Notes from the visit to a farm-equipment brand that sells through dealers and has its products made under contract.

They want the frame of a four-rotor crop-spraying drone: folding arms, spray tank, landing gear and power distribution. Spray contractors fit their own motors, pump, controller and battery. Volume is 6,000 a year. A six-arm version may follow and should share the arm joint.

**Must do**
- Payload 16 kg of liquid; take-off mass 37 kg.
- Folded, fit a pickup box 700 x 700 mm and 650 mm high. Fold and lock by hand, without tools.
- Frame with tank under 7.5 kg.
- Neighbouring motor axes at least 850 mm apart.
- Filler opening at least 90 mm clear, for pouring from a can.
- At least 90 mm of ground clearance under tank and drain.
- Survive a level landing at twice its weight.
- Battery swapped in the field without tools.
- Live outdoors, with rain, spray chemicals and hosing down.

**Must fit**
- Motors: 1.5 kg each, clamped on a 40 mm round tube with 70 mm clear; 210 N peak thrust; 25 A in hover, 80 A for up to 10 s. Their leads run inside the arms.
- Battery: 12 cells, 44.4 V, 6 kg, up to 200 x 150 x 110 mm.
- Pump and controller draw 4 A together. The controller has holes 30.5 mm square and stands 40 mm high.
- Spray hose 8 mm, suction hose 12 mm.

**Cost:** 280 US dollars to make, packed. Dealers sell against cheap kits, so this one is firm.

**Maker:** a plastics moulder with a light metal shop. Its moulds have no unscrewing cores and cannot be loaded with metal inserts.

The designer's answer:

**What the arms must carry**

Take-off weight is 37 x 9.81 = 363 N, so each rotor holds 91 N in hover. At peak the four give 840 N, 2.3 times the weight. That peak sizes the arms, and everything hung under the body feels the same 2.3.

Even at the minimum 850 mm between motors, a frame with fixed arms misses the 700 mm box, so the arms fold. A level hinge would let them drop beside the legs, but thrust would then turn the arm about its own hinge pin and a latch would carry the whole moment. I stand the pin upright. Thrust now bends across the pin and its lugs, and the lock shares the load and keeps the joint tight.

The pin sits 339 mm from the centre and 24 mm to one side of the tube's axis. A swing of 135 degrees lays the four outer tubes along the sides of a square, 561 mm between opposite axes. Open, the tube ends lie 681 mm out, which puts neighbouring ones 963 mm apart.

**A joint without play**

At the pin, peak thrust gives 210 N x 0.342 m = 72 N m. A cross pin or snap latch is quick, but 0.2 mm of play over a 47 mm joint becomes 1.5 mm at the motor. I use a screw sleeve instead. The fixed half carries a half-round tongue and the moving half a matching shell. A sleeve with a 7 mm pitch thread runs over both, and its cone squeezes them onto the carbon tube. Drawn back, it frees the arm.

The pin still shares the flight load, by my estimate about 60 % of it. In wet glass-filled nylon the moving half's neck would then see about 77 MPa at peak, which is high, and a neck that breaks in flight drops the aircraft. Machined aluminium would settle the doubt, but eight machined halves per frame do not fit 280 dollars. The four fixed halves are moulded in PA6-GF30, and the four moving ones are coated die castings of aluminium A380. Being stiffer, these send more load through the pin. If it took all of it, the neck would see 77 / 0.6 = 128 MPa, and the alloy yields at about 160. A notch factor of 1.25 would use that up, so notch and fatigue must be worked out and the neck thickened if they ask for it; its corners are rounded and it goes first on the test list. Each nylon lug of the fixed half would then take 72 N m / 47.5 mm = 1.5 kN, which it must be shown to bear. The castings' cost has to be worked out, and the founder must agree to the slot for the tube's wall, 1.6 mm wide and 14 mm deep. Wet carbon corrodes bare aluminium, so a thin coating must line that slot too, and the pin, whose hole is drilled through it after bonding, is set in the tube's glue to keep water out. The sleeve is moulded with a plain bore and its thread is cut on a lathe, since the moulds cannot unscrew.

A disc spring on the pin holds a folded arm by friction, about 1.8 N m by estimate. With the frame on its side, a 1.5 kg motor at 0.34 m turns a level arm with 5 N m, so the arm stays put until the frame is tipped about 20 degrees. Beyond that it can swing into someone, so four buckled webbing straps, 25 x 600 mm, must come in the box; they aren't in the model yet. Each ties a folded tube, just short of its motor, to the next inner arm some 170 mm away, and comes off before flight.

The outer tube is bought carbon, 40 x 37 mm, because the motor clamps want 40 mm and the mass sits far out. At the hinge its bending stress is 72,000 x 20 / 33,700 = 43 MPa. Inboard, where the weight matters less, cost decides for extruded 6063-T6. An octagon, 39.9 mm across flats, cannot turn in its sockets and takes screws on flat faces.

**One body for arms, legs and electronics**

Two carbon plates with tube clamps between them would be light, but they leave the electronics open to spray and need many screws and cut parts. At 6,000 a year a mould pays, so the body is a single PA6-GF30 moulding. Each arm slides 101.5 mm into it. Thrust makes 210 x 0.501 = 105 N m at the socket's mouth, which presses on the seat with about 1.2 kN there and 1.0 kN at the inner end, so ribs tie the sockets to the walls and to a central well. Two M4 bolts keep each tube in. The mould is laid out at 45 degrees, so four slides draw the four sockets.

An ASA canopy closes the top on eight screws, with a sponge cord in the body's rim. It leaves 53 mm over the controller deck. Membrane grommets pass the motor leads, and rubber collars cover the arm roots. Threaded inserts are melted in after moulding.

The power board lies in the well, on the belly cover. Four motors at 80 A plus 4 A make 324 A. Two 6 AWG leads and a plug rated 180 A, or 350 A for 10 s, carry that. The motor path has no fuse, because a blown fuse would drop the aircraft; the battery must guard its own cells.

**The tank hangs on the legs**

Four legs of 19.05 x 1.5 mm aluminium tube splay 20 degrees to two skids. The tank hangs between them on four clamps, which saves a separate cradle. It is blow moulded in HDPE with a 3 mm wall; two injected halves would need more than a metre of wetted weld. Under each clamp the two walls are pinched into a solid 5 mm flange, so no fixing pierces the wet space. Both necks carry threads and lie off the parting line, so they are moulded separately and welded on.

The price of this layout is that tank and battery hang on the legs' clamps. Liquid, pack and the tank itself weigh about 230 N; at full thrust that is 230 x 2.3 / 4 / cos 20° = 141 N along an average leg, and the front legs see more, about 180 N. I estimate that a pinched socket holds 475 N. A pull test must confirm it. Nylon creeps, and a leg that slips drops the tank, so an M3 cross screw also pins each leg to its socket, and another to its tank clamp. With no grip left, 180 N presses the nylon round the screw with 180 / (2 x 3.2 x 3) = 9 MPa. The screws run fore and aft, so their holes lie where a landing bends the leg least.

On landing at twice the weight each foot takes 181 N. If the ground gives no sideways hold, the leg bends by 181 x 0.138 = 25 N m at its socket, or 74 MPa. A skid loaded at its very tip sees 181 x 0.193 = 35 N m, or 104 MPa; 6061-T6 yields at about 240.

The battery is strapped to a 1.9 mm aluminium plate on top of the tank. Strapping it straight to the tank would mean threading straps at every swap. The plate's front fork slides under a stud and its rear tab drops over a quarter-turn latch, so pack and plate come off together. The frame has one plate; with another on each spare pack, the straps stay done up. These straps have yet to be added too.

**Putting it together**

Inserts, grommets and the power unit go into the body first. The arms are built on the bench and slid in; the outer arms are hung on their pins. Then come deck, legs and tank clamps with their cross screws, the finished tank from below, the skids with their foam ends, and the canopy last. To change a damaged outer arm, the M5 screw and both pivot bushes come out, and new bushes are pressed in. The canopy's eight screws give access to the controller.

**Check against the brief**

- Payload 16 kg: missed. The structure is sized for it, but the tank holds only about 12 litres. Four more litres need at least 24 mm of extra depth, even over the full 480 x 346 mm, and longer legs. I chose the lower stance and shorter legs, and this is what it costs. The tank must be deepened to 16 litres and the legs lengthened to keep 90 mm under the drain; the box leaves the bare frame 650 - 576 = 74 mm for that.
- Take-off mass 37 kg, peak thrust: tubes met, at 44 MPa or less, or 3 x 44 = 132 beside a hole, where 6063-T6 yields at about 170 and the carbon bears more; the hinges with their cast halves and nylon lugs, the body's sockets and the clamps' grip on the legs are to be tested.
- Folded size: met for the bare frame, about 625 x 635 x 576 mm; with motors and propellers on it is to be tested.
- Folding and locking without tools: none is called for, but the hand torque that seats the sleeve must be worked out and tested.
- Mass: not shown. I estimate about 7.1 kg with battery leads and plug; the larger tank and longer legs add about 0.2 kg, which makes 7.3 kg before the straps, so it must be weighed against 7.5. Motors, pack and liquid bring it to 35.3 kg, which leaves 1.7 kg for propellers, pump and controller.
- Motor spacing: met, 963 mm at the tube ends and still about 914 mm with each motor centred on its 70 mm seat.
- Motor seat: met, 40 mm tube with 178 mm clear beyond the hose clip.
- Motor leads: they run inside the arm in a way about 30 mm wide, with some 13 mm on each side of the root bolts; threading them is to be tested.
- Filler: met, 103 mm at its narrowest.
- Ground clearance: met, 107 mm under the drain cap, and still about 100 when the skids' foam is squeezed until the tees touch the ground.
- Landing: tubes met, at 104 MPa or less, also with longer legs; the moulded sockets and tees are to be tested.
- Battery: met once its straps are added, no tool. A pack 110 mm high sits about 10 mm under the leads, and comes within about 3 mm of them, less the strap's thickness, while the plate's rear is lifted over the latch; the leads are flexible and can give way.
- Controller: met, 53 mm of height and holes 30.5 mm square.
- Current: plug met, 324 A against 350 for 10 s, in which the leads warm by some 35 K; the board's copper must be sized and its heating tested.
- Hoses: met, with clips for 8 mm and a barbed tail for 12 mm.
- Rain and chemicals: to be tested by hosing down and by soaking in spray chemicals; if the polycarbonate tail lens or the ASA canopy crazes, its plastic must change. Canopy, covers and lead entries have seals. The eight root bolts have sealing washers, since plain ones would leave their holes into the bay open.
- Shared arm joint: provided. Each hinge carries a rest for a neighbour's folded arm. On four arms the tube ends about 70 mm short of it, so here the rest is idle weight.
- 280 dollars: not costed; parts, assembly and packing must be priced before release. Moulded fixed hinge halves, the one-piece body, extruded inner arms and the blown tank serve it; the four cast halves add to it.

**Too small a tank**

How deep the tank gets between its sloping sides, how long the legs, and where the skids then stand have to be worked out. The model that follows still has the small tank and the short legs, and they hold up its release.

design.py (build123d, millimetres) builds the pieces and their assembly, and ends with product, the parts list, where each made piece names the folder of its shop programs. Its other words: bodies: what moves as one, the first standing still; joins: how the copies of a body hold; joints: a tree, each at 0 in the pose drawn; after: joints that move first; holds_by: the pair that keeps a setting, or hand, or load; stops: copies that meet at the end of a range; cables: drawn only; order: each copy with the way it comes from, and how far; show: about six seconds of the product at work; comes_out: pulls right out; slings: cloth or cord fast to two bodies; carries: the load of its use; yearly: how many are made in a year; spec: the ratings, loads, sizes and flows of such a product; tools: tool points with their payload. Part 1 of 3:

FILE: design.py
"""Folding four-arm spray drone frame with tank."""
import functools
import math

from build123d import *


# ---- Layout
ARM_Z = 493                      # arm axes above the floor
ARM_ANGLES = (-45, 45, 135, 225)
TIP_R = 681                      # half the diagonal
PIVOT_R, PIVOT_OFF, FOLD = 339, 24, 135
DRAFT, FINE_DRAFT = 1, 0.6
M3_CLEAR, M4_CLEAR, M5_CLEAR = 3.4, 4.5, 5.5
INSERT3_D, INSERT3_L, INSERT4_D, INSERT4_L = 4, 6, 5, 8
NUT3_POCKET, NUT4_POCKET, HEAD3_POCKET = 5.6, 7.1, 6

# ---- Body and canopy; z from the arm axes
PLAN_HALF = [(64, -175), (146, -93), (126, 0), (146, 93), (64, 175)]
BODY_WALL, TUB_WALL, BODY_SETBACK = 3, 4.5, 0.5  # the wall above the floor is thicker, for the seal's groove
RIM_Z, KEEL_Z, KEEL_HALF, DEADRISE = 28, -43, 69, 9
FLOOR_TOP, FLOOR_UNDER = -6, -9
WELL_HALF = [(32, -74), (66, -40), (66, 40), (32, 74)]
WELL_TOP = 24
RIB, TOP_RIB_Z = 2.2, 12
RIB_X, RIB_Y, RIB_R = (0, 22, 44), (100, 128), (88, 112, 137)
SIDE_RIB_Y, TOP_RIBS = (0, 24, 48), [((26, 75), (26, 180)), ((61, 24), (150, 24))]
COLUMNS = [(x, y) for x in (-22, 22) for y in (-79.5, 79.5)] + [(-71.5, 0), (71.5, 0)]
COLUMN_D = 9
SOCKET_FLOOR_R, SPIGOT_R, SPIGOT_END_R, CABLE_WAY = 78.5, 166, 180, 30
GROMMET_HOLE, GROMMET_GRIP = 25, 3.6             # seat of an M25 membrane grommet
ROOT_BOLT_R, ROOT_BOLT_SEAT = (100, 150), 25.5
PAD_Z, PAD_BOSS_D, PAD_PLAY = -32, 10, 0.3
TOOTH_PITCH, TOOTH_GAP, TOOTH_H, TEETH = 11, 6, 11, 10
SIDE_PANELS = [[(-6, 7), (6, 7), (7, -40), (-7, -40)], [(24, 7), (38, 7), (39, -40), (23, -40)], [(53, 7), (65, 7), (74, -20), (75, -40), (52, -40)]]   # y and z
SIDE_PANEL_DEPTH = 1.6
PANEL_Y, PANEL_Z, PANEL_RECESS = -172.2, 4, (96, 31, 5)
PANEL_W, PANEL_H, PANEL_T, PANEL_SCREW_X, PANEL_SEAT = 88, 21, 5, 36, 3.3
CAMERA_WINDOW, PANEL_WALL, LENS_WALL = (44, 12), 3.2, 4   # and how deep the windows are cut
LENS_Y, LENS_Z, LENS_TOP, LENS_FOOT, LENS_H = 173, 14, 20, 13, 16
LENS_CORNER, LENS_WINDOW = 2.4, 10
SEAL, SEAL_FITTED, SEAL_LINE = 2.5, 1.7, 2.75    # square sponge cord, and its middle inside the plan
SEAL_GROOVE, SEAL_TONGUE, CANOPY_FOOT = 3.3, 1.2, 3.8
THIN_SEAL_T, THIN_SEAL_FITTED = 2, 1.3           # foam under front panel and belly cover
CANOPY_WALL, SKIRT_LEAN, SKIRT_LAND, WING_Z = 2.2, 15, 1.6, 38.5
CANOPY_Z, SEAL_Z = RIM_Z + 0.2, RIM_Z - SEAL_GROOVE
ROOF_AXIS_Z, TAIL_AXIS_Z = -331, -494
SPINE_HALF, SPINE_R, SPINE_CROWN, SPINE_FLANK, SPINE_FOOT_X = 54, 411, 2.5, 34, 74
SHOULDER = [(56, 406), (104, 394), (150, 377.5)]          # x and radius of the front side panels
TAIL_PANEL = [(52, 561), (64, 561), (135, 530)]             # the same for the rear ones
STEP_LINE, WING_LINE = [(66, 21, 72), (122, -9, 51)], [(124, 0), (86, 150)]
CANOPY_SCREWS = [(s * x, y, z) for x, y, z in ((75, -141, 44), (128, -66, 47), (128, 65, 38), (66, 150, 43.5)) for s in (1, -1)]
CANOPY_BOSS_H, POST_D = 6, 8
CANOPY_HOLE, CANOPY_SEAT = 4.2, 7                # wide, for the scatter of two large mouldings
ORING_BORE, ORING_CORD, ORING_FITTED, ORING_SEAT = 3.5, 1.5, 1.2, 6.4   # seals each canopy screw and stays in the canopy

# ---- Inside the body
COVER_T, COVER_LAP, COVER_STOP_D = 2.5, 10.5, 5.4
COVER_Z = KEEL_Z - THIN_SEAL_FITTED
BOARD_HALF = [(32, -58), (52, -38), (52, 38), (32, 58)]
BOARD_T, BOARD_RISE = 2, 33
BOARD_HOLES = [(x, y) for x in (-26, 26) for y in (-48, 48)]
LEAD_AT, LEAD_D, LEAD_HOLE = [(-14, -16), (-14, 16)], 8.5, 5.6   # 6 AWG
GLAND_D, GLAND_H, GLAND_BOSS_H = 16, 25, 5
GLAND_SINK, GLAND_POCKET, LEAD_BEND = 20, 30, 26   # sunk, so that the leads turn aside above a pack 120 high
PUMP_LEAD_AT = (0, -52)                          # grommet for the leads of pump, flow meter and radar
DECK_W, DECK_L, DECK_T, DECK_R = 60, 174, 3.04, 4
DECK_SPAN, DECK_ARM = 158, 16                    # arms to the side columns, between the arm outlets
DECK_SLOT_Y, DECK_SLOT = (-55, 55), (30, 14)
CONTROLLER_HOLES = 30.5                          # the usual square pattern of flight controllers

# ---- Arms; x from the pivot, outward
SOCKET_BORE_AF, TUBE_PLAY = 40.2, 0.3            # the play takes up the scatter of extrusion and moulding
TUBE_AF, TUBE_CORNER, TUBE_WALL = SOCKET_BORE_AF - TUBE_PLAY, 6, 2
TUBE_PAD, TUBE_PAD_W = 4.8, (11, 5)              # four flats are thickened for the hinge's screws
TUBE_END_X, SEAT_DRAFT, LAND_W, LAND_H, LEAD_IN = -11.5, 0.55, 8, 0.15, 1
INNER_L = PIVOT_R + TUBE_END_X - SOCKET_FLOOR_R
COLLAR_D, COLLAR_R, COLLAR_L, COLLAR_RIBS = 57, 169.5, 16, 48
SOCKET_X, SOCKET_AF, SOCKET_CORNER = -72, 49, 12   # the body's spigots have the same section
BEAD_H, BEAD_L = 1.3, 5                          # hoop round the socket's mouth
SOCKET_SCREW_X, SOCKET_SCREW_SEAT, BUTTON_X, BUTTON_D = (-57, -26), 25.3, -41.5, 14
FLANGE_X, PAD_Y, LUG_BACK, LUG_IN, LUG_OUT = 8, -30, -17, 21.05, 26.5
LUG_Y, LUG_R = 34, 4                             # the lugs' corner carries a hand's push against the folded stop
STOP_REACH, STOP_Z = (18, 23), (3.6, 8)          # two gussets cradle the folded shell, so far from the pivot
SHELL_L, SHELL_EDGE_Y, END_PLATE_T, TONGUE_PLAY, PLUG_IN = 66, 8, 4.4, 0.2, 14
TUBE_PIN, TUBE_PIN_X, TUBE_PIN_ANGLE = (3, 8), 12.4, -40   # through shell, tube and plug
KNUCKLE_R, KNUCKLE_TOP = 7.5, 19.75
KNUCKLE_COVE, SHELL_ROOT_R = 3, 1.5              # the pivot shares the flight load, so the knuckle's neck has no sharp corner
DISC_D, DISC_T, DISC_FREE, DISC_FITTED = 15, 0.7, 1.25, 0.9   # disc spring on the knuckle
THRUST_RING = (14.4, 10.6)                       # friction face under the knuckle
PIVOT_D, BUSH_D, BUSH_FLANGE_D, BUSH_FLANGE_T, BUSH_PRESS = 5, 8, 12, 1, 0.08
TONGUE_D, TAPER_X, TONGUE_TIP_D = 47, 51, 44.6
PITCH, THREAD_D, CREST_W, FLANK, FIRST_CREST, CRESTS = 7, 51, 1.4, 30, 21, 4
CARBON_D, CARBON_BORE = 40, 37                   # 40 mm seat of the usual motor clamps
CARBON_L = TIP_R - PIVOT_R - END_PLATE_T
SLEEVE_L, SLEEVE_D, SLEEVE_TURNS, SLEEVE_FLUTES = 67, 58, 9.5, 28
SLEEVE_LOCKED_X = FLANGE_X + 3                   # the cones meet 3 short of the flange, which leaves room to take up play and wear
SLEEVE_BORE, SLEEVE_EYE, THREAD_PLAY, RELIEF_W, SLEEVE_END = 48, 40.5, 0.2, 6, 4
CLIP_W, CLIP_T, CLIP_SCREW_Z = 12, 5, 17.5
CLIP_PROFILE = [(0, 25), (-CLIP_T, 25), (-CLIP_T, -23), (-9, -28), (-21, -28.5), (-32, -21), (-34, -24), (-22, -33), (-6, -33), (0, -25)]
BAND_W, BAND_T, BAND_GAP, EAR_T, EAR_L, HOSE_D = 8, 1.8, 1.6, 3, 9, 8
INNER_BAND_X, OUTER_BAND_X, BAND_HOLES, BAND_GRIP = -104, 160, (3.1, 2.3), 0.08
BAND_BOSS_D, BAND_BOSS_L = 6.6, 8.8              # takes two diameters of thread, and the screw's point

# ---- Landing gear; s along the leg from the skid's axis
SKID_X, LEG_Y, SPLAY = 269, 67, 20
LEG_D, LEG_WALL = 19.05, 1.5
LEG_BORE = LEG_D                                 # 3/4 inch drill, H11; the play comes off the tube, and the slit stays open when it grips
LEG_FOOT_S, LEG_L, SKID_L, LEG_BAND_S = 9.6, 450, 520, 340
FOAM_D, FOAM_L, FOAM_END = 40, 176, 5
SKID_Z = FOAM_D / 2
CLAMP_D, SLIT, PINCH_X, PINCH_D, PINCH_HALF, PINCH_SEAT = 25.4, 2, 15, 10, 9, 6
PINCH_WEB_W, PINCH_WEB_H = 8, 8.5                # ties each ear to the collar; the pinch screws are tightened to 0.3 N m over the nut's drag
LEG_SOCKET_L, LEG_SOCKET_PINCH, LEG_SOCKET_SLIT = 67, (-60, -42), 36
LEG_SOCKET_CROSS, TANK_CLAMP_CROSS, CROSS_D = -51, 19.5, 9   # screws that pin the leg, should the clamps creep; they run fore and aft
LEG_FLANGE, LEG_FLANGE_T = (44, 52), 4
LEG_FLANGE_HOLES = [(x, y) for x in (-15, 15) for y in (-19, 19)]
TANK_CLAMP_S, TANK_CLAMP_PINCH, FOOT_T, FOOT_HALF = (4, 35), (11, 28), 4, 11
NUT5_POCKET, NUT_RIB = 8.2, (2, 3)               # two ribs in the foot hold the tank's nut
TEE_H, TEE_HALF, TEE_GAP, TEE_BOSS = 44, 18, 0.8, 12.8
TEE_SCREWS = [(y, z) for y in (-14.5, 14.5) for z in (14.5, 38)]

# ---- Tank; in the product's frame
TANK_WALL, TANK_EDGE = 3, 6
LEDGE_X, LEDGE_Z, LEDGE_UNDER, LEDGE_Y = 173, 243, 227, (-122, 103)
TANK_TOP, TANK_TOP_X, TANK_FOOT_X, TANK_FRONT, TANK_BACK = 317, 128, 150, -148, 175
TANK_BOTTOM, BOTTOM_X, BOTTOM_FRONT, BOTTOM_KINK, BOTTOM_BACK_Z = 149, 68, -150, -50, 200
BAY_Z, BAY_X, BAY_FRONT, RIM_END, NOTCH_HALF, NOTCH_Z = 289, 97, -124, 80, 30, 303
NOSE_AT, NOSE_TILT, NOSE_R, CHIN, NOSE_SLOPE = (0, -232, 299), 8, 68, (-191, 196), 38
PARTING_Z, TANK_SCREW_X = 235, 160
HANGER_X, HANGER_W, HANGER_T, HANGER_HOLE = 151, 26, 5, 6   # under each clamp the two walls are pinched into a solid, dry flange
REAR_PANEL, REAR_PANEL_PROUD = [(76, 246), (56, 262)], 3   # x and z of its shoulder
GUTTER_X, GUTTER_Y, GUTTER_Z, ISLAND_D = 62, 102, (285, 277), 30
HAUNCH_POCKET, HAUNCH_POCKET_Z = (112, 30, 8), 252   # x of its middle, width and depth; its floor
GROOVE_W, GROOVE_DEPTH = 40, 6                   # one across the bay under each row of strap slots; they stiffen it too
# The blow mould holds no inserts, so its pins form blind pockets and the inserts are melted into them afterwards
TANK_INSERT_D, TANK_INSERT_L, TANK_INSERT_THREAD = 7, 10, 8
RIM_INSERT_X, FRONT_INSERT, REAR_INSERTS, THROAT_INSERTS = 113, (48, -138), (33, (221, 263)), (41, (13, 49))
PUMP_INSERTS = (25, (60, 120))                   # x, and how far up the sloping bottom
# The necks lie off the tank's parting, so they are injection moulded with their threads and welded on
NECK_D, NECK_H, NECK_FLANGE_D, NECK_WALL = 114, 42, 121, 3
OUTLET_Y, OUTLET_D, OUTLET_H, OUTLET_FLANGE_D = -100, 38, 25, 54
NECK_PITCH, NECK_DEPTH, NECK_CREST, NECK_FLANK, NECK_HALF_TURNS = 5, 2, 1.7, 15, 5
CAP_GROOVE, CAP_PLAY, CAP_THREAD_L, CAP_RELIEF = 2, 0.4, 16, (-4.7, 0.1)
CAP_D, CAP_Z, CAP_TOP, CAP_WALL, CAP_LOBES, DRAIN_SEAL_T, DRAIN_SEAL_FITTED = 124, 18, 50, 3, 12, 2, 1.6
GASKET_T, GASKET_FITTED = 3, 2                   # foam in the filler cap
VENT_D, VENT_STEM, VENT_HOLE, VENT_BORE = 26, 10, 3, 7
TETHER_W, TETHER_T, TETHER_REACH = 14, 2, 86
RING_Z, RING_H, RING_T, RING_GAP, RING_SCREW_Y = 3.5, 10, 2.5, 6, -65
DRAIN_CAP_D, DRAIN_SKIRT, SUMP_D, SUMP_H = 45, 21, 23, 12
TAIL_D, TAIL_BARB, TAIL_BORE, TAIL_L, TAIL_Z = 12, 13.5, 8, 26, -7   # barbed tail for 12 mm hose and its clip
STRAINER_D, STRAINER_H, STRAINER_RIM, STRAINER_T = 20, 18, 29, 0.5   # its rim lies under the gasket
PLATE_T, PLATE_HALF, PLATE_Y, TAB_Y, TAB_HALF, PLATE_R = 1.9, 92, (-118, 104), 156, (40, 20), 6
VENT_SLOTS, VENT_PITCH, VENT_W, VENT_FROM, VENT_TO = 11, 14.5, 5, (56, 78), (17, 56)
STRAP_SLOT, STRAP_X, STRAP_Y = (28, 3), (-81, -72, 0, 72, 81), (72, 11, -50)
PLATE_HOLES = [(-28, -108), (28, -108)]
FORK_HALF, FORK_RELIEF, FORK_ROOT, FORK_DROP, FORK_BEND = 17, 4, -97, 5, 45   # the plate's front is joggled under a stud, below the pack
FORK_RUN = 10                                    # the tank's recess runs on behind the joggle, so that the fork slides clear of the stud's head
STUD_Y, SHOULDER_D, SHOULDER_HEAD, STUD_SHOULDER, LATCH_SHOULDER = -113, 6, (11, 2), 3, 6.6
LATCH_Y, LATCH_SLOT = 128, (26, 14)
LATCH_REACH, LATCH_W, LATCH_H, LATCH_TOP, LATCH_HUB, LATCH_RAMP = 17, 13, 11, 6, 2.2, 1

ADD, CUT = Mode.ADD, Mode.SUBTRACT
UPRIGHT = (Align.CENTER, Align.CENTER, Align.MIN)
X, Y, Z = Vector(1, 0, 0), Vector(0, 1, 0), Vector(0, 0, 1)


# ---------------------------------------------------------------- features
def tan(angle):
    return math.tan(math.radians(angle))


def polar(r, angle):
    return r * math.cos(math.radians(angle)), r * math.sin(math.radians(angle))


def both_sides(half):
    """A plan from its right half."""
    return [*half, *[(-x, y) for x, y in reversed(half)]]


def octagon(across_flats):
    return [polar(across_flats / 2 / math.cos(math.pi / 8), 22.5 + 45 * k) for k in range(8)]


def hexagon(across_flats):
    return [polar(across_flats / math.sqrt(3), 60 * k) for k in range(6)]


def oblong(u0, u1, v0, v1):
    return [(u0, v0), (u1, v0), (u1, v1), (u0, v1)]


def inset(points, by):
    """The polygon with every side moved inward."""
    p = [Vector(*q) for q in points]
    hand = math.copysign(1, sum(a.cross(b).Z for a, b in zip(p, p[1:] + p[:1])))
    inward = [Z.cross(b - a).normalized() * hand for a, b in zip(p, p[1:] + p[:1])]
    moved = [q + (m + n) * (by / (1 + m.dot(n))) for q, m, n in zip(p, inward[-1:] + inward[:-1], inward)]
    return [(q.X, q.Y) for q in moved]


def drafted(points, start, end, draft=0, plane=Plane.XY):
    """A polygon drawn from start to end along the plane's normal, narrowing by the draft."""
    ends = ((points, start), (inset(points, abs(end - start) * tan(draft)), end))
    return Solid.make_loft([Wire.make_polygon([plane.from_local_coords((*q, at)) for q in outline]) for outline, at in ends], ruled=True)


def prism(points, start, end, draft=0, plane=Plane.XY, mode=ADD):
    add(drafted(points, start, end, draft, plane), mode=mode)


def rounded(points, radius):
    """A polygon with round corners."""
    face = Face(Wire.make_polygon([(*q, 0) for q in points]))
    return face.fillet_2d(radius, face.vertices())


def octagon_bar(across, corner, start, end, draft=0):
    """An octagon with round corners, drawn along x and narrowing by the draft."""
    ends = ((start, 0), (end, abs(end - start) * tan(draft)))
    return Solid.make_loft([Plane.YZ.offset(x) * rounded(octagon(across - 2 * by), corner - by).outer_wire() for x, by in ends], ruled=True)


def peg(at, way, d, length, draft=0):
    """A round boss, or the pin that forms a hole."""
    place = Plane(origin=at, z_dir=way)
    return Solid.make_cone(d / 2, d / 2 - length * tan(draft), length, place) if draft else Solid.make_cylinder(d / 2, length, place)


def insert_hole(at, way, d, seat, depth):
    """A straight seat for an insert, cored on with draft."""
    r = d / 2
    return Plane(origin=at, z_dir=way) * turned([(0, 0), (r, 0), (r, seat), (r - (depth - seat) * tan(1.2), depth), (0, depth)])


def turned(profile, axis=Axis.Z):
    """The solid of a profile: (radius, z) about Z, or (x, radius) about X."""
    corners = [(a, 0, b) if axis == Axis.Z else (a, b, 0) for a, b in profile]
    return Solid.revolve(Face(Wire.make_polygon(corners)), 360, axis)


def rib(a, b, root, tip, thick=RIB):
    a, b = Vector(*a), Vector(*b)
    side = Z.cross(b - a).normalized() * thick / 2
    return drafted([(q.X, q.Y) for q in (a - side, b - side, b + side, a + side)], root, tip, FINE_DRAFT)


def on_arm(r, t, angle):
    """The point r along an arm and t beside it."""
    (x, y), (u, v) = polar(r, angle), polar(t, angle + 90)
    return x + u, y + v


def facet(a, b, c, inside):
    """The plane through three points, looking away from inside."""
    a, b, c = Vector(*a), Vector(*b), Vector(*c)
    normal = (b - a).cross(c - a).normalized()
    return a, normal * math.copysign(1, normal.dot(a - Vector(*inside)))


def faceted(faces, by=0, mirrored=True):
    """A block trimmed by planes (point, outward normal) and by their mirror images across x, each moved inward."""
    faces = [(Vector(p), Vector(n).normalized()) for p, n in faces]
    faces += [(Vector(-p.X, p.Y, p.Z), Vector(-n.X, n.Y, n.Z)) for p, n in faces if mirrored and abs(n.X) > 1e-6]
    with BuildPart() as block:
        Box(1000, 1000, 1000)
        for p, n in faces:
            split(bisect_by=Plane(origin=p - n * by, z_dir=n), keep=Keep.BOTTOM)
    return block.part


def bevel(a, b, by=3):
    """The plane that takes the corner off between two others."""
    (p, m), (q, n) = ((Vector(p), Vector(n).normalized()) for p, n in (a, b))
    normal = (m + n).normalized()
    return normal * ((p.dot(m) + q.dot(n)) / (m + n).length - by), normal


def ridge(root, top, pitch, crest, flank, sweep_by=360):
    """A length of right-hand thread about z, starting on +x."""
    foot = crest / 2 + abs(top - root) * tan(flank)
    path = Edge.make_helix(pitch, pitch * sweep_by / 360, top)
    section = Wire.make_polygon([(root, 0, -foot), (top, 0, -crest / 2), (top, 0, crest / 2), (root, 0, foot)])
    return Solid.sweep(Face(section), Wire([path]), is_frenet=True)


# ---------------------------------------------------------------- body
PLAN = both_sides(PLAN_HALF)
BODY_PLAN = inset(PLAN, BODY_SETBACK)
WELL = both_sides(WELL_HALF)
ARMS = [Rot(0, 0, a) for a in ARM_ANGLES]
LEG_TOP_X = SKID_X - (ARM_Z + PAD_Z - SKID_Z) * tan(SPLAY)
PAD_HOLES = [(s * (LEG_TOP_X + x), t * LEG_Y + y) for s in (1, -1) for t in (-1, 1) for x, y in LEG_FLANGE_HOLES]
LENS_OUTLINE = [(-LENS_FOOT / 2, LENS_Z - LENS_H / 2), (LENS_FOOT / 2, LENS_Z - LENS_H / 2), (LENS_TOP / 2, LENS_Z + LENS_H / 2), (-LENS_TOP / 2, LENS_Z + LENS_H / 2)]


def body_form(by=0):
    return drafted(inset(BODY_PLAN, by), RIM_Z, KEEL_Z, DRAFT)


def seal_band(wide, start, end, draft=0):
    """A band along the middle of the rim, narrowing by the draft."""
    return drafted(inset(PLAN, SEAL_LINE - wide / 2), start, end, draft) - drafted(inset(PLAN, SEAL_LINE + wide / 2), start, end, -draft)


def body_ribs():
    """One quarter of the grid under the floor."""
    side = SOCKET_BORE_AF / 2 + BODY_WALL / 2
    skew, under_pad = side * math.sqrt(2), LEG_TOP_X + LEG_FLANGE_HOLES[0][0]
    lines = [(on_arm(70, t, 45), on_arm(175, t, 45)) for t in (-side, side)]
    lines += [(on_arm(r, -side, 45), on_arm(r, side, 45)) for r in RIB_R]
    lines += [((x, max(70, x + skew)), (x, 180)) for x in RIB_X] + [((-5, y), (y - skew, y)) for y in RIB_Y]
    lines += [((max(55, y + skew), y), (150, y)) for y in SIDE_RIB_Y] + [((under_pad, -5), (under_pad, under_pad - skew))]
    return [rib(a, b, FLOOR_UNDER + 0.5, KEEL_Z) for a, b in lines]


def tube_seat(mouth, floor):
    """The room for an octagonal tube along x: drafted walls, and on each a straight land with a lead-in, that the tube bears on."""
    relief, flat = abs(mouth - floor) * tan(SEAT_DRAFT) + LAND_H, SOCKET_BORE_AF / 2
    room = octagon_bar(SOCKET_BORE_AF + 2 * relief, TUBE_CORNER + relief, mouth, floor, SEAT_DRAFT)
    ramp = mouth + math.copysign(2 * LEAD_IN, floor - mouth)
    land = drafted([(floor, flat), (ramp, flat), (mouth, flat + relief + 0.2), (mouth, flat + 3), (floor, flat + 3)], -LAND_W / 2, LAND_W / 2)
    return room.cut(*[Rot(45 * k, 0, 0) * land for k in range(8)])


def arm_socket():
    """One arm's housing, along +x."""
    with BuildPart() as socket:
        flat, corners = SOCKET_AF / 2, octagon(SOCKET_AF)
        waist = (FLOOR_TOP + FLOOR_UNDER) / 2
        prism([*corners[:4], (-flat - 0.3, waist), *corners[4:], (flat + 0.3, waist)], SOCKET_FLOOR_R - BODY_WALL, SPIGOT_R, plane=Plane.YZ)
        add(octagon_bar(SOCKET_AF, SOCKET_CORNER, SPIGOT_R, SPIGOT_END_R, FINE_DRAFT))
        for r in ROOT_BOLT_R:
            add([peg((r, 0, flat - 1), Z, 12, ROOT_BOLT_SEAT - flat + 1, 3), peg((r, 0, 1 - flat), -Z, 13, ROOT_BOLT_SEAT + 5 - flat, 2)])
    return socket.part


def socket_room():
    """What the slide leaves in one arm's housing."""
    return tube_seat(SPIGOT_END_R, SOCKET_FLOOR_R) + peg((SOCKET_FLOOR_R + 1, 0, 0), -X, GROMMET_HOLE, 6, DRAFT)


def panel_seat():
    """Recess, camera window and screw holes in the front wall."""
    with BuildPart() as seat:
        with BuildSketch(Plane.XZ.offset(-PANEL_Y)):
            with Locations((0, PANEL_Z)):
                RectangleRounded(*PANEL_RECESS)
        extrude(amount=3)
        with BuildSketch(Plane.XZ.offset(-PANEL_Y)):
            with Locations((0, PANEL_Z)):
                RectangleRounded(*CAMERA_WINDOW, 3)
            with Locations((-PANEL_SCREW_X, PANEL_Z), (PANEL_SCREW_X, PANEL_Z)):
                Circle(M3_CLEAR / 2)
        extrude(amount=-PANEL_WALL)
    return seat.part


def lens_seat():
    """Recess and window in the rear wall."""
    with BuildPart() as seat:
        with BuildSketch(Plane.XZ.offset(-LENS_Y)) as recess:
            Polygon(*inset(LENS_OUTLINE, -0.2), align=None)
            fillet(recess.vertices(), LENS_CORNER + 0.2)
        extrude(amount=-3)
        add(peg((0, LENS_Y, LENS_Z), -Y, LENS_WINDOW, LENS_WALL))
    return seat.part


def body_quarter():
    """All that the four corners of the body share."""
    arm, waist, (w, l) = Rot(0, 0, 45), (FLOOR_TOP + FLOOR_UNDER) / 2, LEG_FLANGE
    columns, pads = ([(x, y) for x, y in holes if x >= 0 and y >= 0] for holes in (COLUMNS, PAD_HOLES))
    with BuildPart() as quarter:
        add(body_form())
        prism(inset(BODY_PLAN, TUB_WALL), RIM_Z, FLOOR_TOP, DRAFT, mode=CUT)
        prism(inset(BODY_PLAN, TUB_WALL), KEEL_Z, FLOOR_UNDER, FINE_DRAFT, mode=CUT)
        add(seal_band(SEAL + 0.1, RIM_Z, SEAL_Z, FINE_DRAFT), mode=CUT)
        # ribs below and above the floor
        upper = [rib(a, b, FLOOR_TOP - 0.5, TOP_RIB_Z) for a, b in TOP_RIBS]
        add([r & body_form(1) for r in (*body_ribs(), *upper)])
        # underside rising toward the side
        prism([(KEEL_HALF, KEEL_Z), (160, KEEL_Z + (160 - KEEL_HALF) * tan(DEADRISE)), (160, KEEL_Z - 5), (KEEL_HALF, KEEL_Z - 5)], -200, 200, plane=Plane.XZ, mode=CUT)
        # the well for the power board with its columns, the arm's housing
        for end in (WELL_TOP, KEEL_Z):
            add([drafted(inset(WELL, -BODY_WALL - 0.3), waist, end, FINE_DRAFT), *[peg((x, y, waist), Z * end, COLUMN_D, abs(end - waist), FINE_DRAFT) for x, y in columns]])
        add(arm * arm_socket())
        add([drafted(inset(WELL, -0.3), end, waist, FINE_DRAFT) for end in (WELL_TOP + 1, KEEL_Z - 1)], mode=CUT)
        # a level pad for the leg, whose walls locate the flange
        add([peg((x, y, FLOOR_UNDER + 0.5), -Z, PAD_BOSS_D + 0.5, FLOOR_UNDER + 0.5 - PAD_Z, FINE_DRAFT) for x, y in pads])
        prism(inset(oblong(LEG_TOP_X - w / 2, LEG_TOP_X + w / 2, LEG_Y - l / 2, LEG_Y + l / 2), -PAD_PLAY - (PAD_Z - KEEL_Z) * tan(3)), KEEL_Z, PAD_Z, 3, mode=CUT)
        # the arm's socket, its bolts and their trapped nuts
        add(arm * socket_room(), mode=CUT)
        add([arm * peg((r, 0, -30), Z, M4_CLEAR, 60) for r in ROOT_BOLT_R], mode=CUT)
        add([arm * Pos(r, 0) * drafted(hexagon(NUT4_POCKET + 0.15), -ROOT_BOLT_SEAT - 6, -ROOT_BOLT_SEAT, FINE_DRAFT) for r in ROOT_BOLT_R], mode=CUT)
        # insert holes, cored deep where no tube lies over them
        add([insert_hole((x, y, PAD_Z), Z, INSERT4_D, INSERT4_L, INSERT4_L + 1 if abs(x - y) < TUBE_AF / 2 else FLOOR_UNDER - PAD_Z) for x, y in pads], mode=CUT)
        add([insert_hole((x, y, end), -Z * end, INSERT3_D, INSERT3_L, abs(end - waist) - 1.5) for x, y in columns for end in (WELL_TOP, KEEL_Z)], mode=CUT)
        # teeth along the keel, sunk panels on the side
        add([drafted(oblong(x - TOOTH_GAP / 2, x + TOOTH_GAP / 2, 168, 176), KEEL_Z - 1, KEEL_Z + TOOTH_H, 2) for x in (TOOTH_PITCH * (k + 0.5) for k in range(TEETH // 2))], mode=CUT)
        add([drafted(outline, 120, 150, plane=Plane.YZ) - body_form(SIDE_PANEL_DEPTH) for outline in SIDE_PANELS], mode=CUT)
        prism(oblong(0, 200, 0, 200), -60, 60, mode=Mode.INTERSECT)
    return quarter.part


def make_body(moulded=False):
    """moulded: before the seats in its end walls are milled."""
    with BuildPart() as body:
        add(body_quarter())
        mirror(about=Plane.XZ)
        # hollow posts for the canopy's screws
        posts = [(x, y, z - CANOPY_BOSS_H) for x, y, z in CANOPY_SCREWS if x > 0]
        add([peg((x, y, FLOOR_TOP - 0.5), Z, POST_D + 2, z - FLOOR_TOP + 0.5, 1.2) for x, y, z in posts])
        add([rib((x, y), (x + 9, y), FLOOR_TOP - 0.5, SEAL_Z - 0.5, 4) for x, y, _ in posts if x > PLAN_HALF[2][0]])   # ties those near the side to it
        add([hole for x, y, z in posts for hole in (peg((x, y, FLOOR_UNDER - 0.5), Z, 5.4, z - FLOOR_UNDER - 9, DRAFT), insert_hole((x, y, z), -Z, INSERT3_D, INSERT3_L, INSERT3_L + 1.5))], mode=CUT)
        mirror(about=Plane.YZ)
        if not moulded:
            add([panel_seat(), lens_seat()], mode=CUT)
    return body.part


def about_x(profile, axis_z, crowned=0):
    """A roof panel: a section of (x, radius) swung about a cross axis under the body; its first points may lie on an arc."""
    with BuildPart() as panel:
        with BuildSketch(Plane.XZ):
            with BuildLine():
                points = [(x, axis_z + r) for x, r in profile]
                if crowned:
                    ThreePointArc(*points[:3])
                Polyline(*points[2 * crowned:], (points[-1][0], 0), (points[0][0], 0), points[0])
            make_face()
        revolve(axis=Axis((0, 0, axis_z), X), revolution_arc=70)
    return panel.part.rotate(Axis((0, 0, axis_z), X), -35)


@functools.cache
def canopy_form(by=0):
    """Spine, side panels and wings, trimmed by the leaning skirt."""
    foot = CANOPY_Z - (1 if by else 0)
    skirt = drafted(inset(PLAN, by * 1.04 - (CANOPY_Z + SKIRT_LAND - foot) * tan(SKIRT_LEAN)), foot, 90, SKIRT_LEAN)
    edge = SPINE_HALF - by * 0.25
    with BuildPart() as side:
        (x0, y0, z0), (x1, y1, z1) = STEP_LINE
        step = facet((x0, y0, z0), (x1, y1, z1), (x0 + 5, y0 + 10, z0 - 12), (90, -90, 0))
        add(about_x([(x, r - by * 1.05) for x, r in SHOULDER], ROOF_AXIS_Z, crowned=1) & faceted([step], by, mirrored=False))
        (x0, y0), (x1, y1) = WING_LINE
        crease = facet((x0, y0, WING_Z), (x1, y1, WING_Z), (x0 - 4, y0, WING_Z + 7), (0, 0, 0))
        add(about_x([(x, r - by * 1.08) for x, r in TAIL_PANEL], TAIL_AXIS_Z) & faceted([crease, ((0, -6, 0), -Y)], by, mirrored=False))
        prism(oblong(40, 160, -20, 190), 0, WING_Z - by)
    with BuildPart() as form:
        flank = (SPINE_FOOT_X - by, SPINE_R - by - (SPINE_FOOT_X - by - edge) * tan(SPINE_FLANK))
        add(about_x([(-edge, SPINE_R - by), (0, SPINE_R + SPINE_CROWN - by), (edge, SPINE_R - by)], ROOF_AXIS_Z, crowned=1))
        bank = about_x([(edge, SPINE_R - by), flank], ROOF_AXIS_Z)
        add([bank, bank.mirror(Plane.YZ), side.part, side.part.mirror(Plane.YZ)])
        add(skirt, mode=Mode.INTERSECT)
    return form.part


def make_canopy():
    with BuildPart() as canopy:
        add(canopy_form() & drafted(PLAN, CANOPY_Z, 90, DRAFT))
        add(canopy_form(CANOPY_WALL) & drafted(inset(PLAN, CANOPY_FOOT), CANOPY_Z, 90, DRAFT), mode=CUT)
        # the tongue enters the body's groove, locates the canopy and squeezes the cord
        add(seal_band(SEAL_TONGUE + 0.1, CANOPY_Z, SEAL_Z + SEAL_FITTED, 2))
        add([peg((x, y, z - CANOPY_BOSS_H), Z, POST_D + 1, 12, -DRAFT) & canopy_form(CANOPY_WALL / 2) for x, y, z in CANOPY_SCREWS])
        add([peg((x, y, z), Z, CANOPY_SEAT, 8, -5) for x, y, z in CANOPY_SCREWS], mode=CUT)
        add([peg((x, y, z), -Z, CANOPY_HOLE, CANOPY_BOSS_H) for x, y, z in CANOPY_SCREWS], mode=CUT)
        add([peg((x, y, z - CANOPY_BOSS_H), Z, ORING_SEAT, ORING_FITTED) for x, y, z in CANOPY_SCREWS], mode=CUT)
    return canopy.part


def flat_ring(outer, inner, thick, holes=()):
    with BuildPart() as ring:
        with BuildSketch():
            Polygon(*outer, align=None)
            Polygon(*inner, align=None, mode=CUT)
            for at in holes:
                with Locations(at):
                    Circle(COVER_STOP_D / 2 + 0.1, mode=CUT)
        extrude(amount=thick)
    return ring.part


COVER_SEAL = (inset(WELL, -COVER_LAP), WELL)


def make_cover_gasket():
    return flat_ring(*COVER_SEAL, THIN_SEAL_T, COLUMNS)


PANEL_SCREWS = [(-PANEL_SCREW_X, 0), (PANEL_SCREW_X, 0)]
PANEL_SEAL = (PANEL_W - 4.4, PANEL_H - 4.4, PANEL_H / 2 - 3.2)


def make_panel_gasket():
    """Covers the camera's window and hugs both screws."""
    with BuildPart() as gasket:
        with BuildSketch():
            RectangleRounded(*PANEL_SEAL)
            with Locations(*PANEL_SCREWS):
                Circle(3 / 2, mode=CUT)
        extrude(amount=THIN_SEAL_T)
    return gasket.part


def make_front_panel():
    """Blanks the seat of the camera module; the rim round its gasket lies on z = 0."""
    with BuildPart() as panel:
        with BuildSketch():
            RectangleRounded(PANEL_W, PANEL_H, PANEL_H / 2 - 1)
        extrude(amount=PANEL_T, taper=5)
        with BuildSketch():
            RectangleRounded(PANEL_W - 4, PANEL_H - 4, PANEL_H / 2 - 3)
        extrude(amount=THIN_SEAL_FITTED, taper=2, mode=CUT)
        with BuildSketch(Plane.XY.offset(PANEL_T)):
            RectangleRounded(19, 7, 1)
            with Locations(*[(s * x, 0) for s in (1, -1) for x in (15, 21)]):
                Circle(1.2)
        extrude(amount=-1.2, mode=CUT)
        add([peg((x, y, PANEL_T), -Z, 11, PANEL_T - PANEL_SEAT, 5) for x, y in PANEL_SCREWS], mode=CUT)
        add([peg((x, y, 0), Z, M3_CLEAR, PANEL_T) for x, y in PANEL_SCREWS], mode=CUT)
    return panel.part


def make_tail_lens():
    with BuildPart() as lens:
        with BuildSketch() as face:
            Polygon(*LENS_OUTLINE, align=None)
            fillet(face.vertices(), LENS_CORNER)
        extrude(amount=2, taper=3)
        add(peg((0, LENS_Z, 0), -Z, LENS_WINDOW - 0.1, 1, 3))
    return lens.part


def gland_pocket(wall=0):
    """Room for both glands and their spanner, open downward; or its outside."""
    (x, y0), (_, y1) = LEAD_AT
    with BuildPart() as pocket:
        with BuildSketch(Plane.XY.offset(-COVER_T)):
            with Locations((x, 0)):
                SlotCenterToCenter(y1 - y0, GLAND_POCKET + 2 * wall, rotation=90)
        extrude(amount=GLAND_SINK + wall, taper=2)
    return pocket.part


def make_belly_cover():
    """Carries the power board; its sealing face lies on z = 0, and a stop round each screw limits the gasket's squeeze."""
    with BuildPart() as cover:
        prism(COVER_SEAL[0], 0, -COVER_T, 2)
        prism(inset(WELL, 1.5), 0, 4, 2)
        prism(inset(WELL, 3.5), 4, 0, 2, mode=CUT)
        add([peg((x, y, 0), Z, COVER_STOP_D, THIN_SEAL_FITTED) for x, y in COLUMNS])
        add([peg((x, y, 0), Z, POST_D + 0.5, BOARD_RISE, FINE_DRAFT) for x, y in BOARD_HOLES])
        add(gland_pocket(COVER_T))
        add(gland_pocket(), mode=CUT)
        add([peg((x, y, GLAND_SINK), Z, GLAND_D + 7, GLAND_BOSS_H, 2) for x, y in LEAD_AT])
        add(peg((*PUMP_LEAD_AT, 0), Z, GROMMET_HOLE + 6, GROMMET_GRIP - COVER_T, 10))
        add(peg((*PUMP_LEAD_AT, -COVER_T), Z, GROMMET_HOLE, GROMMET_GRIP, DRAFT), mode=CUT)
        add([insert_hole((x, y, BOARD_RISE), -Z, INSERT3_D, INSERT3_L, BOARD_RISE - 1) for x, y in BOARD_HOLES], mode=CUT)
        add([peg((x, y, 0), Z, GLAND_D, GLAND_SINK + GLAND_BOSS_H) for x, y in LEAD_AT], mode=CUT)
        add([peg((x, y, THIN_SEAL_FITTED), -Z, M3_CLEAR, COVER_T + THIN_SEAL_FITTED) for x, y in COLUMNS], mode=CUT)
    return cover.part


def make_power_board():
    with BuildPart() as board:
        with BuildSketch():
            Polygon(*both_sides(BOARD_HALF), align=None)
            with Locations(*BOARD_HOLES):
                Circle(3.2 / 2, mode=CUT)
            with Locations(*LEAD_AT):
                Circle(LEAD_HOLE / 2, mode=CUT)
        extrude(amount=BOARD_T)
    return board.part


DECK_HALF = [(DECK_W / 2, -DECK_L / 2), *oblong(DECK_W / 2, DECK_SPAN / 2, -DECK_ARM / 2, DECK_ARM / 2), (DECK_W / 2, DECK_L / 2)]
DECK_HOLES = [*COLUMNS, *[(x * CONTROLLER_HOLES / 2, y * CONTROLLER_HOLES / 2) for x in (-1, 1) for y in (-1, 1)]]


def make_deck():
    """A cross on six columns, so that the controller's seat rings far above the rotors' speed."""
    with BuildPart() as deck:
        with BuildSketch():
            add(rounded(both_sides(DECK_HALF), DECK_R))
            with Locations(*[(0, y) for y in DECK_SLOT_Y]):
                SlotOverall(*DECK_SLOT, mode=CUT)
            with Locations(*DECK_HOLES):
                Circle(M3_CLEAR / 2, mode=CUT)
        extrude(amount=DECK_T)
    return deck.part


# ---------------------------------------------------------------- arms
SOCKET_SCREWS = [(x, way) for x in SOCKET_SCREW_X for way in (Z, -Z, Y, -Y)]
ROOT_BOLT_X = [r - PIVOT_R for r in ROOT_BOLT_R]


def tube_section():
    """An octagon with round corners; its bore has a pad on every other flat."""
    flat, top, (foot, crown) = TUBE_AF / 2 - TUBE_WALL, TUBE_AF / 2 - TUBE_PAD, TUBE_PAD_W
    pad = [(flat, -foot / 2), (top, -crown / 2), (top, crown / 2), (flat, foot / 2)]
    with BuildSketch() as section:
        add(rounded(octagon(TUBE_AF), TUBE_CORNER))
        add(rounded(octagon(2 * flat), TUBE_CORNER - TUBE_WALL), mode=CUT)
        with PolarLocations(0, 4):
            Polygon(*reversed(pad), align=None)
    return section.face()


def make_inner_tube():
    with BuildPart() as tube:
        with BuildSketch(Plane.YZ.offset(TUBE_END_X)):
            add(tube_section())
        extrude(amount=-INNER_L)
        add([peg((x, 0, -TUBE_AF), Z, M4_CLEAR, 2 * TUBE_AF) for x in ROOT_BOLT_X], mode=CUT)
        add([peg((x, 0, 0), way, 3, TUBE_AF) for x, way in SOCKET_SCREWS], mode=CUT)   # M3
    return tube.part


def make_root_collar():
    """A ribbed boot, stretched over the body's spigot and the tube."""
    seat = SPIGOT_END_R - COLLAR_R
    with BuildPart() as collar:
        add(turned([(0, 0), (0, COLLAR_D / 2), (COLLAR_L - 2, COLLAR_D / 2), (COLLAR_L, COLLAR_D / 2 - 2), (COLLAR_L, 0)], Axis.X))
        with BuildSketch(Plane.YZ):
            with PolarLocations(COLLAR_D / 2, COLLAR_RIBS):
                Circle(0.8)
        extrude(amount=COLLAR_L, mode=CUT)
        add([octagon_bar(SOCKET_AF - 1.2, SOCKET_CORNER, 0, seat), octagon_bar(TUBE_AF - 1, TUBE_CORNER, seat, COLLAR_L)], mode=CUT)
    return collar.part


def thread_turn(x, start, sweep_by, play=0):
    """A length of the sleeve's right-hand trapezoidal thread about x, from the angle start (0 is +y, 90 is +z)."""
    turn = ridge(TONGUE_D / 2 - 0.5, THREAD_D / 2 + play, PITCH, CREST_W + play, FLANK, sweep_by)
    return Plane.YZ.offset(x + PITCH * (start - 90) / 360) * (Rot(0, 0, start) * turn)


def tongue_form():
    return turned([(0, 0), (0, TONGUE_D / 2), (TAPER_X, TONGUE_D / 2), (SHELL_L, TONGUE_TIP_D / 2), (SHELL_L, 0)], Axis.X)


FOLDING = Pos(0, PIVOT_OFF, 0) * Rot(0, 0, FOLD) * Pos(0, -PIVOT_OFF, 0)
TUBE_PIN_AT = Rot(TUBE_PIN_ANGLE, 0, 0) * Plane(origin=(TUBE_PIN_X, TONGUE_D / 2 - TUBE_PIN[1], 0), z_dir=Y).location


def hinge_room():
    """Where the moving half lies and swings in the fixed one; it opens toward +y."""
    r, slope, back = (CARBON_D + TONGUE_PLAY) / 2, tan(FINE_DRAFT), PIVOT_OFF + 5
    near, far = (LUG_IN + (y - PIVOT_OFF) * slope for y in (0, 40))
    with BuildPart() as room:
        add(peg((-FLANGE_X - 1, 0, 0), X, 2 * r, SHELL_L + 25))
        prism([(0, -near), (40, -far), (40, far), (0, near)], LUG_BACK, 90, plane=Plane.YZ)
        prism([(60 * slope - FLANGE_X, -30), (90, -30), (90, 40), (-FLANGE_X - 6, 40), (-FLANGE_X - 6, back + 3), (-FLANGE_X - 3, back + 3), (-FLANGE_X, back)], -30, 30, mode=Mode.INTERSECT)
        for s in (1, -1):   # cores out the flange's corners
            prism(oblong(-4, 4.4, s * 9, s * (r + 0.4)), 0, 20, FINE_DRAFT, Plane.XZ)
    return room.part


def lug_gap():
    """Between the lugs, behind the flange's wall."""
    return drafted(oblong(LUG_BACK - 3, TUBE_END_X - 0.5, -LUG_IN - 0.2, LUG_IN + 0.2), -LUG_Y - 6, 0, FINE_DRAFT, Plane.XZ)


def folded_stop():
    """Two gussets on the socket, hollowed to the folded arm's shell."""
    (near, far), (inner, outer), root = STOP_REACH, STOP_Z, SOCKET_AF / 2 - 1
    pad = [on_arm(r, t, FOLD) for r, t in ((near, -3), (far, -3), (far, far + 1))]
    outline = [(-FLANGE_X - 1, root), (-FLANGE_X - 1, PIVOT_OFF + 5), *[(x, y + PIVOT_OFF) for x, y in pad]]
    with BuildPart() as stop:
        for s in (1, -1):
            add(drafted(outline, -LUG_IN, LUG_IN) & drafted(oblong(SOCKET_X, 0, s * inner, s * outer), 1 - root, -LUG_Y - 10, FINE_DRAFT, Plane.XZ))
        add(FOLDING * tongue_form(), mode=CUT)
    return stop.part

def make_fixed_hinge():
    with BuildPart() as half:
        # flange with the pad and the two lugs
        with BuildSketch() as plan:
            Polygon((-FLANGE_X, PAD_Y), (FLANGE_X, PAD_Y), (FLANGE_X, LUG_Y), (LUG_BACK, LUG_Y), (LUG_BACK, 3), (-FLANGE_X, -4), align=None)
            fillet(plan.vertices().group_by(Axis.Y)[-1].sort_by(Axis.X)[-1], LUG_R)
        extrude(amount=LUG_OUT, both=True, taper=FINE_DRAFT)
        add(lug_gap(), mode=CUT)
        # socket with its bead, bosses and buttons
        add([octagon_bar(SOCKET_AF, SOCKET_CORNER, SOCKET_X, 0), octagon_bar(SOCKET_AF + 2 * BEAD_H, SOCKET_CORNER + BEAD_H, SOCKET_X, SOCKET_X + BEAD_L)])
        add([peg(X * x + way * (SOCKET_SCREW_SEAT - 2), way, 8.4, 2, 10) for x, way in SOCKET_SCREWS])
        add([peg((BUTTON_X, 0, s * (SOCKET_AF / 2 - 1)), Z * s, BUTTON_D + 0.4, 2.4, 10) for s in (1, -1)])
        with BuildPart(mode=Mode.PRIVATE) as tongue:
            add(tongue_form())
            add([thread_turn(FIRST_CREST + k * PITCH, 85, 190) for k in range(CRESTS)])
            split(bisect_by=Plane.XZ, keep=Keep.TOP)
        add(tongue.part)
        add(hinge_room(), mode=CUT)
        add(folded_stop())
        add(tube_seat(SOCKET_X, TUBE_END_X), mode=CUT)
        add(peg((TUBE_END_X, 0, 0), X, CABLE_WAY, 5, DRAFT), mode=CUT)
        # fan of pockets in each lug, and a row along the flange
        for s in (1, -1):
            for fan in ([(-14.8, 21), (-8, 22.5), (-8, 30), (-14.8, 30)], [(-14.8, 10), (-6, 18), (-7.4, 20.4), (-14.8, 19)],
                        [(-12.5, 3), (-8, 1.5), (-2.8, 16), (-4.4, 16.8), (-14.8, 7.2)], [(-5.8, 1.5), (-1, 1.5), (0.8, 15.6), (-0.8, 15.6)],
                        [(1.2, 1.5), (4.8, 1.5), (4.8, 16.4), (2.8, 15.6)], *[oblong(-5.2, 5.2, y - 8, y) for y in (-0.5, -10, -19.5)]):
                prism(fan, s * LUG_OUT, s * (LUG_OUT - 3), 2, mode=CUT)
        # pockets and insert holes in the pad
        for z0, z1 in ((-13, -5.5), (-4, 4), (5.5, 13)):
            prism(oblong(-5, 5, z0, z1), -PAD_Y, -PAD_Y - 7, 2, Plane.XZ, CUT)
        add([insert_hole((0, PAD_Y, s * CLIP_SCREW_Z), Y, INSERT3_D, INSERT3_L + 0.1, 7.5) for s in (1, -1)], mode=CUT)
        add(peg((0, PIVOT_OFF, -LUG_OUT), Z, BUSH_D, 2 * LUG_OUT), mode=CUT)
        add([peg((x, 0, 0), way, M3_CLEAR, SOCKET_SCREW_SEAT) for x, way in SOCKET_SCREWS], mode=CUT)
    return half.part


def tube_pin_hole():
    return TUBE_PIN_AT * peg((0, 0, -2), Z, TUBE_PIN[0], TUBE_PIN[1] + 3)


def make_moving_hinge(cored=False):
    """An end plate with a plug, and the shell that completes thread and taper; the tube is bonded and pinned to both.
    cored: as it leaves the die, before it is drilled."""
    seat, (ring, ring_bore) = CARBON_D / 2 + 0.05, THRUST_RING
    with BuildPart() as half:
        add(Rot(180, 0, 0) * tongue_form())
        with BuildSketch():
            Polygon(*oblong(END_PLATE_T, END_PLATE_T + SHELL_ROOT_R, seat, TONGUE_D / 2 + SHELL_ROOT_R), align=None)
            with Locations((END_PLATE_T + SHELL_ROOT_R, TONGUE_D / 2 + SHELL_ROOT_R)):
                Circle(SHELL_ROOT_R, mode=CUT)
        revolve(axis=Axis.X)
        # the shell is smooth where it meets the folded stop
        add([thread_turn(FIRST_CREST + k * PITCH, -70, 140) for k in range(1, CRESTS)])
        prism(oblong(SHELL_EDGE_Y, THREAD_D, -KNUCKLE_TOP, KNUCKLE_TOP), END_PLATE_T, SHELL_L + 1, FINE_DRAFT, Plane.YZ, Mode.INTERSECT)
        with BuildSketch(Plane.YZ):
            Circle(KNUCKLE_TOP)
            Polygon(*oblong(0, PIVOT_OFF, -KNUCKLE_TOP, KNUCKLE_TOP), align=None)
        extrude(amount=END_PLATE_T)
        # knuckle, and the ring that the disc spring presses on the lower lug
        with BuildPart():
            add([peg((0, PIVOT_OFF, 0), Z * s, 2 * KNUCKLE_R + 0.3, KNUCKLE_TOP, FINE_DRAFT) for s in (1, -1)])
            add(Pos(0, PIVOT_OFF) * turned(oblong(ring_bore / 2, ring / 2, 0.05 - LUG_IN, -KNUCKLE_TOP)))
            for s in (1, -1):   # cores out the corner between knuckle and shell
                cove = Pos(0, 0, s * LUG_IN) * rounded(oblong(END_PLATE_T, 2 * KNUCKLE_R, 0, PIVOT_OFF - 1.5), KNUCKLE_COVE)
                extrude(cove, amount=LUG_IN, dir=-Z * s, taper=FINE_DRAFT, mode=CUT)
        add(turned([(END_PLATE_T, 0), (END_PLATE_T, seat), (SHELL_L, seat + (SHELL_L - END_PLATE_T) * tan(SEAT_DRAFT)), (SHELL_L, 0)], Axis.X), mode=CUT)
        add(peg((END_PLATE_T, 0, 0), X, CARBON_BORE - 0.1, PLUG_IN, DRAFT))
        add(peg((0, 0, 0), X, CABLE_WAY + 1, END_PLATE_T + PLUG_IN, DRAFT), mode=CUT)
        if cored:
            add([peg((0, PIVOT_OFF, 0), Z * s, PIVOT_D - 0.6, LUG_IN, -FINE_DRAFT) for s in (1, -1)], mode=CUT)
        else:
            add([peg((0, PIVOT_OFF, -LUG_IN), Z, BUSH_BORE, 2 * LUG_IN), tube_pin_hole()], mode=CUT)
    return half.part


BUSH_L, BUSH_BORE = LUG_OUT - KNUCKLE_TOP - DISC_FITTED, PIVOT_D + 0.1


def make_pivot_bush():
    """Its seat is knurled, since the nylon lug swells and creeps. Pressed home, the upper one loads the disc spring."""
    with BuildPart() as bush:
        r = (BUSH_D + BUSH_PRESS) / 2
        add(turned([(BUSH_BORE / 2, BUSH_FLANGE_T), (BUSH_FLANGE_D / 2, BUSH_FLANGE_T), (BUSH_FLANGE_D / 2, 0), (r, 0),
                    (r, 0.4 - BUSH_L), (r - 0.4, -BUSH_L), (BUSH_BORE / 2, -BUSH_L)]))
    return bush.part


SLEEVE_CONE = (TAPER_X - SLEEVE_LOCKED_X, SHELL_L - SLEEVE_LOCKED_X)
RELIEF_X = SLEEVE_CONE[0] - RELIEF_W


def sleeve_blank():
    """The sleeve before its thread is cut; its mouth lies at x = 0."""
    r, bore = SLEEVE_D / 2, SLEEVE_BORE / 2
    with BuildPart() as blank:
        add(turned([(0, bore + 1), (0, r + 0.7), (4, r + 0.6), (4.6, r + 0.1), (44, r - 0.4), (SLEEVE_L - 5, r - 3.8), (SLEEVE_L - 5, r - 4.8), (SLEEVE_L, r - 5.4),
                    (SLEEVE_L, SLEEVE_EYE / 2), (SLEEVE_L - SLEEVE_END, SLEEVE_EYE / 2 + 0.05), (SLEEVE_L - SLEEVE_END, TONGUE_TIP_D / 2 - 0.4),
                    (SLEEVE_CONE[1], TONGUE_TIP_D / 2), (SLEEVE_CONE[0], TONGUE_D / 2), (1, bore)], Axis.X))
        add([Rot(360 * (k + 0.5) / SLEEVE_FLUTES, 0, 0) * peg((7, r + 1.5, 0), Vector(1, -tan(FINE_DRAFT), 0), 4, 50, -FINE_DRAFT) for k in range(SLEEVE_FLUTES)], mode=CUT)
    return blank.part


def make_lock_sleeve():
    """Its cone squeezes tongue and shell onto the carbon tube."""
    first = FIRST_CREST - SLEEVE_LOCKED_X - 2 * PITCH
    with BuildPart() as sleeve:
        add(sleeve_blank())
        for k in range(CRESTS + 2):
            add(thread_turn(first, 360 * k - 30, 360, THREAD_PLAY), mode=CUT)
        add(peg((RELIEF_X, 0, 0), X, THREAD_D + 2 * THREAD_PLAY + 0.2, RELIEF_W), mode=CUT)
    return sleeve.part


def make_carbon_tube():
    with BuildPart() as tube:
        with BuildSketch(Plane.YZ.offset(END_PLATE_T)):
            Circle(CARBON_D / 2)
            Circle(CARBON_BORE / 2, mode=CUT)
        extrude(amount=CARBON_L)
        add(tube_pin_hole(), mode=CUT)
    return tube.part


def make_parking_clip():
    """The rest for a neighbouring folded arm that all hinges of the series carry; on four arms the bare tube ends short of it. Its back lies on y = 0."""
    with BuildPart() as clip:
        for s in (1, -1):
            prism(CLIP_PROFILE, 0, s * CLIP_W / 2, FINE_DRAFT, Plane.YZ)
        add([peg((0, 1, s * CLIP_SCREW_Z), -Y, M3_CLEAR, CLIP_T + 2) for s in (1, -1)], mode=CUT)
    return clip.part


def band_screw_z(size):
    return -size / 2 - BAND_T - EAR_L / 2


def hose_clip(size, sides=0):
    """A slit band about x with two ears, and under them a C for the 8 mm hose."""
    ear, foot = BAND_GAP / 2 + EAR_T, -size / 2 - BAND_T - EAR_L
    hose = (BAND_GAP / 2 + HOSE_D / 2 - 2, foot - HOSE_D / 2 - 0.6)
    with BuildPart() as clip:
        with BuildSketch(Plane.YZ):
            add(rounded(octagon(size + 2 * BAND_T), TUBE_CORNER + BAND_T)) if sides else Circle(size / 2 + BAND_T)
            Polygon(*oblong(-ear, ear, foot, -size / 2), align=None)
            Polygon(*oblong(BAND_GAP / 2, ear, foot - 1, foot), align=None)
            with Locations(hose):
                Circle(HOSE_D / 2 + 1.4)
                Circle(HOSE_D / 2, mode=CUT)
                Rectangle(HOSE_D - 1.5, HOSE_D, align=(Align.CENTER, Align.MAX), mode=CUT)
            add(rounded(octagon(size - BAND_GRIP), TUBE_CORNER - BAND_GRIP / 2), mode=CUT) if sides else Circle(size / 2, mode=CUT)
            Polygon(*oblong(-BAND_GAP / 2, BAND_GAP / 2, foot, 0), align=None, mode=CUT)
            Polygon(*oblong(-ear - 1, BAND_GAP / 2, foot - 0.1, foot + 1.6), align=None, mode=CUT)
        extrude(amount=BAND_W / 2, both=True)
        add(peg((0, BAND_GAP / 2, band_screw_z(size)), Y, BAND_BOSS_D, BAND_BOSS_L, DRAFT))
        add([peg((0, 0, band_screw_z(size)), -Y, BAND_HOLES[0], ear), peg((0, 0, band_screw_z(size)), Y, BAND_HOLES[1], BAND_GAP + BAND_BOSS_L)], mode=CUT)
    return clip.part


def make_inner_hose_clip():
    return hose_clip(TUBE_AF, sides=8)


def make_outer_hose_clip():
    return hose_clip(CARBON_D)


def make_leg_hose_clip():
    return hose_clip(LEG_D)


# ---------------------------------------------------------------- landing gear
LEAN = Rot(0, -SPLAY, 0)   # z up the leg, x outboard
LEG_TOP_S = (ARM_Z + PAD_Z - SKID_Z) / math.cos(math.radians(SPLAY))
LEG_SOCKET_FLOOR = LEG_FOOT_S + LEG_L - LEG_TOP_S
LEG_SCREW_S = (LEG_TOP_S + LEG_SOCKET_CROSS, (LEDGE_Z - SKID_Z) / math.cos(math.radians(SPLAY)) + TANK_CLAMP_CROSS)


def cross_bosses(s):
    """Flat seats for the screw that pins the leg, and for its nut."""
    return [LEAN * peg((0, 0, s), Y * t, CROSS_D, TEE_BOSS, DRAFT) for t in (1, -1)]


def cross_hole(s):
    return LEAN * peg((0, -TEE_BOSS - 1, s), Y, M3_CLEAR, 2 * TEE_BOSS + 2)


def pinch_ears(stations):
    """Bosses for the screws across a clamp's slit, each tied to the collar."""
    bosses = [peg((PINCH_X, 0, s), Y * t, PINCH_D + 0.4, PINCH_HALF, DRAFT) for s in stations for t in (1, -1)]
    webs = [drafted(oblong(8, PINCH_X, s - PINCH_WEB_W / 2, s + PINCH_WEB_W / 2), 0, t * PINCH_WEB_H, DRAFT, Plane.XZ) for s in stations for t in (1, -1)]
    return [LEAN * part for part in (*bosses, *webs)]


def pinch_holes(stations):
    """Counterbore on the -y side, trapped nut on the other."""
    holes = []
    for s in stations:
        nut = Pos(PINCH_X, 0, s) * drafted(hexagon(NUT3_POCKET + 0.1), -PINCH_HALF - 1, -PINCH_SEAT, FINE_DRAFT, Plane.XZ)
        holes += [peg((PINCH_X, -PINCH_HALF, s), Y, M3_CLEAR, 2 * PINCH_HALF), peg((PINCH_X, -PINCH_SEAT, s), -Y, HEAD3_POCKET, 5, -DRAFT), nut]
    return [LEAN * hole for hole in holes]


def clamp_bore(mouth, end, slit_end, cored=False):
    """Bore with its lead-in, and slit, from the mouth along the leg; the mould's core is smaller and tapers, the drill leaves its point."""
    way = math.copysign(1, end - mouth)
    r, deep = LEG_BORE / 2, abs(end - mouth)
    tip = r * tan(31)
    profile = [(r - 0.2, 0), (r - 0.2 - deep * tan(FINE_DRAFT), deep), (0, deep + tip - 0.7)] if cored else [(r, 0), (r, deep), (0, deep + tip)]
    lead_in = turned([(0, 0), (r + LEAD_IN, 0), (0, r + LEAD_IN)])
    bore = Plane(origin=(0, 0, mouth), z_dir=Z * way) * (turned([(0, 0), *profile]) + lead_in)
    return LEAN * (bore + drafted(oblong(0, PINCH_X + PINCH_D, -SLIT / 2 - 0.3, SLIT / 2 + 0.3), mouth, slit_end, FINE_DRAFT))
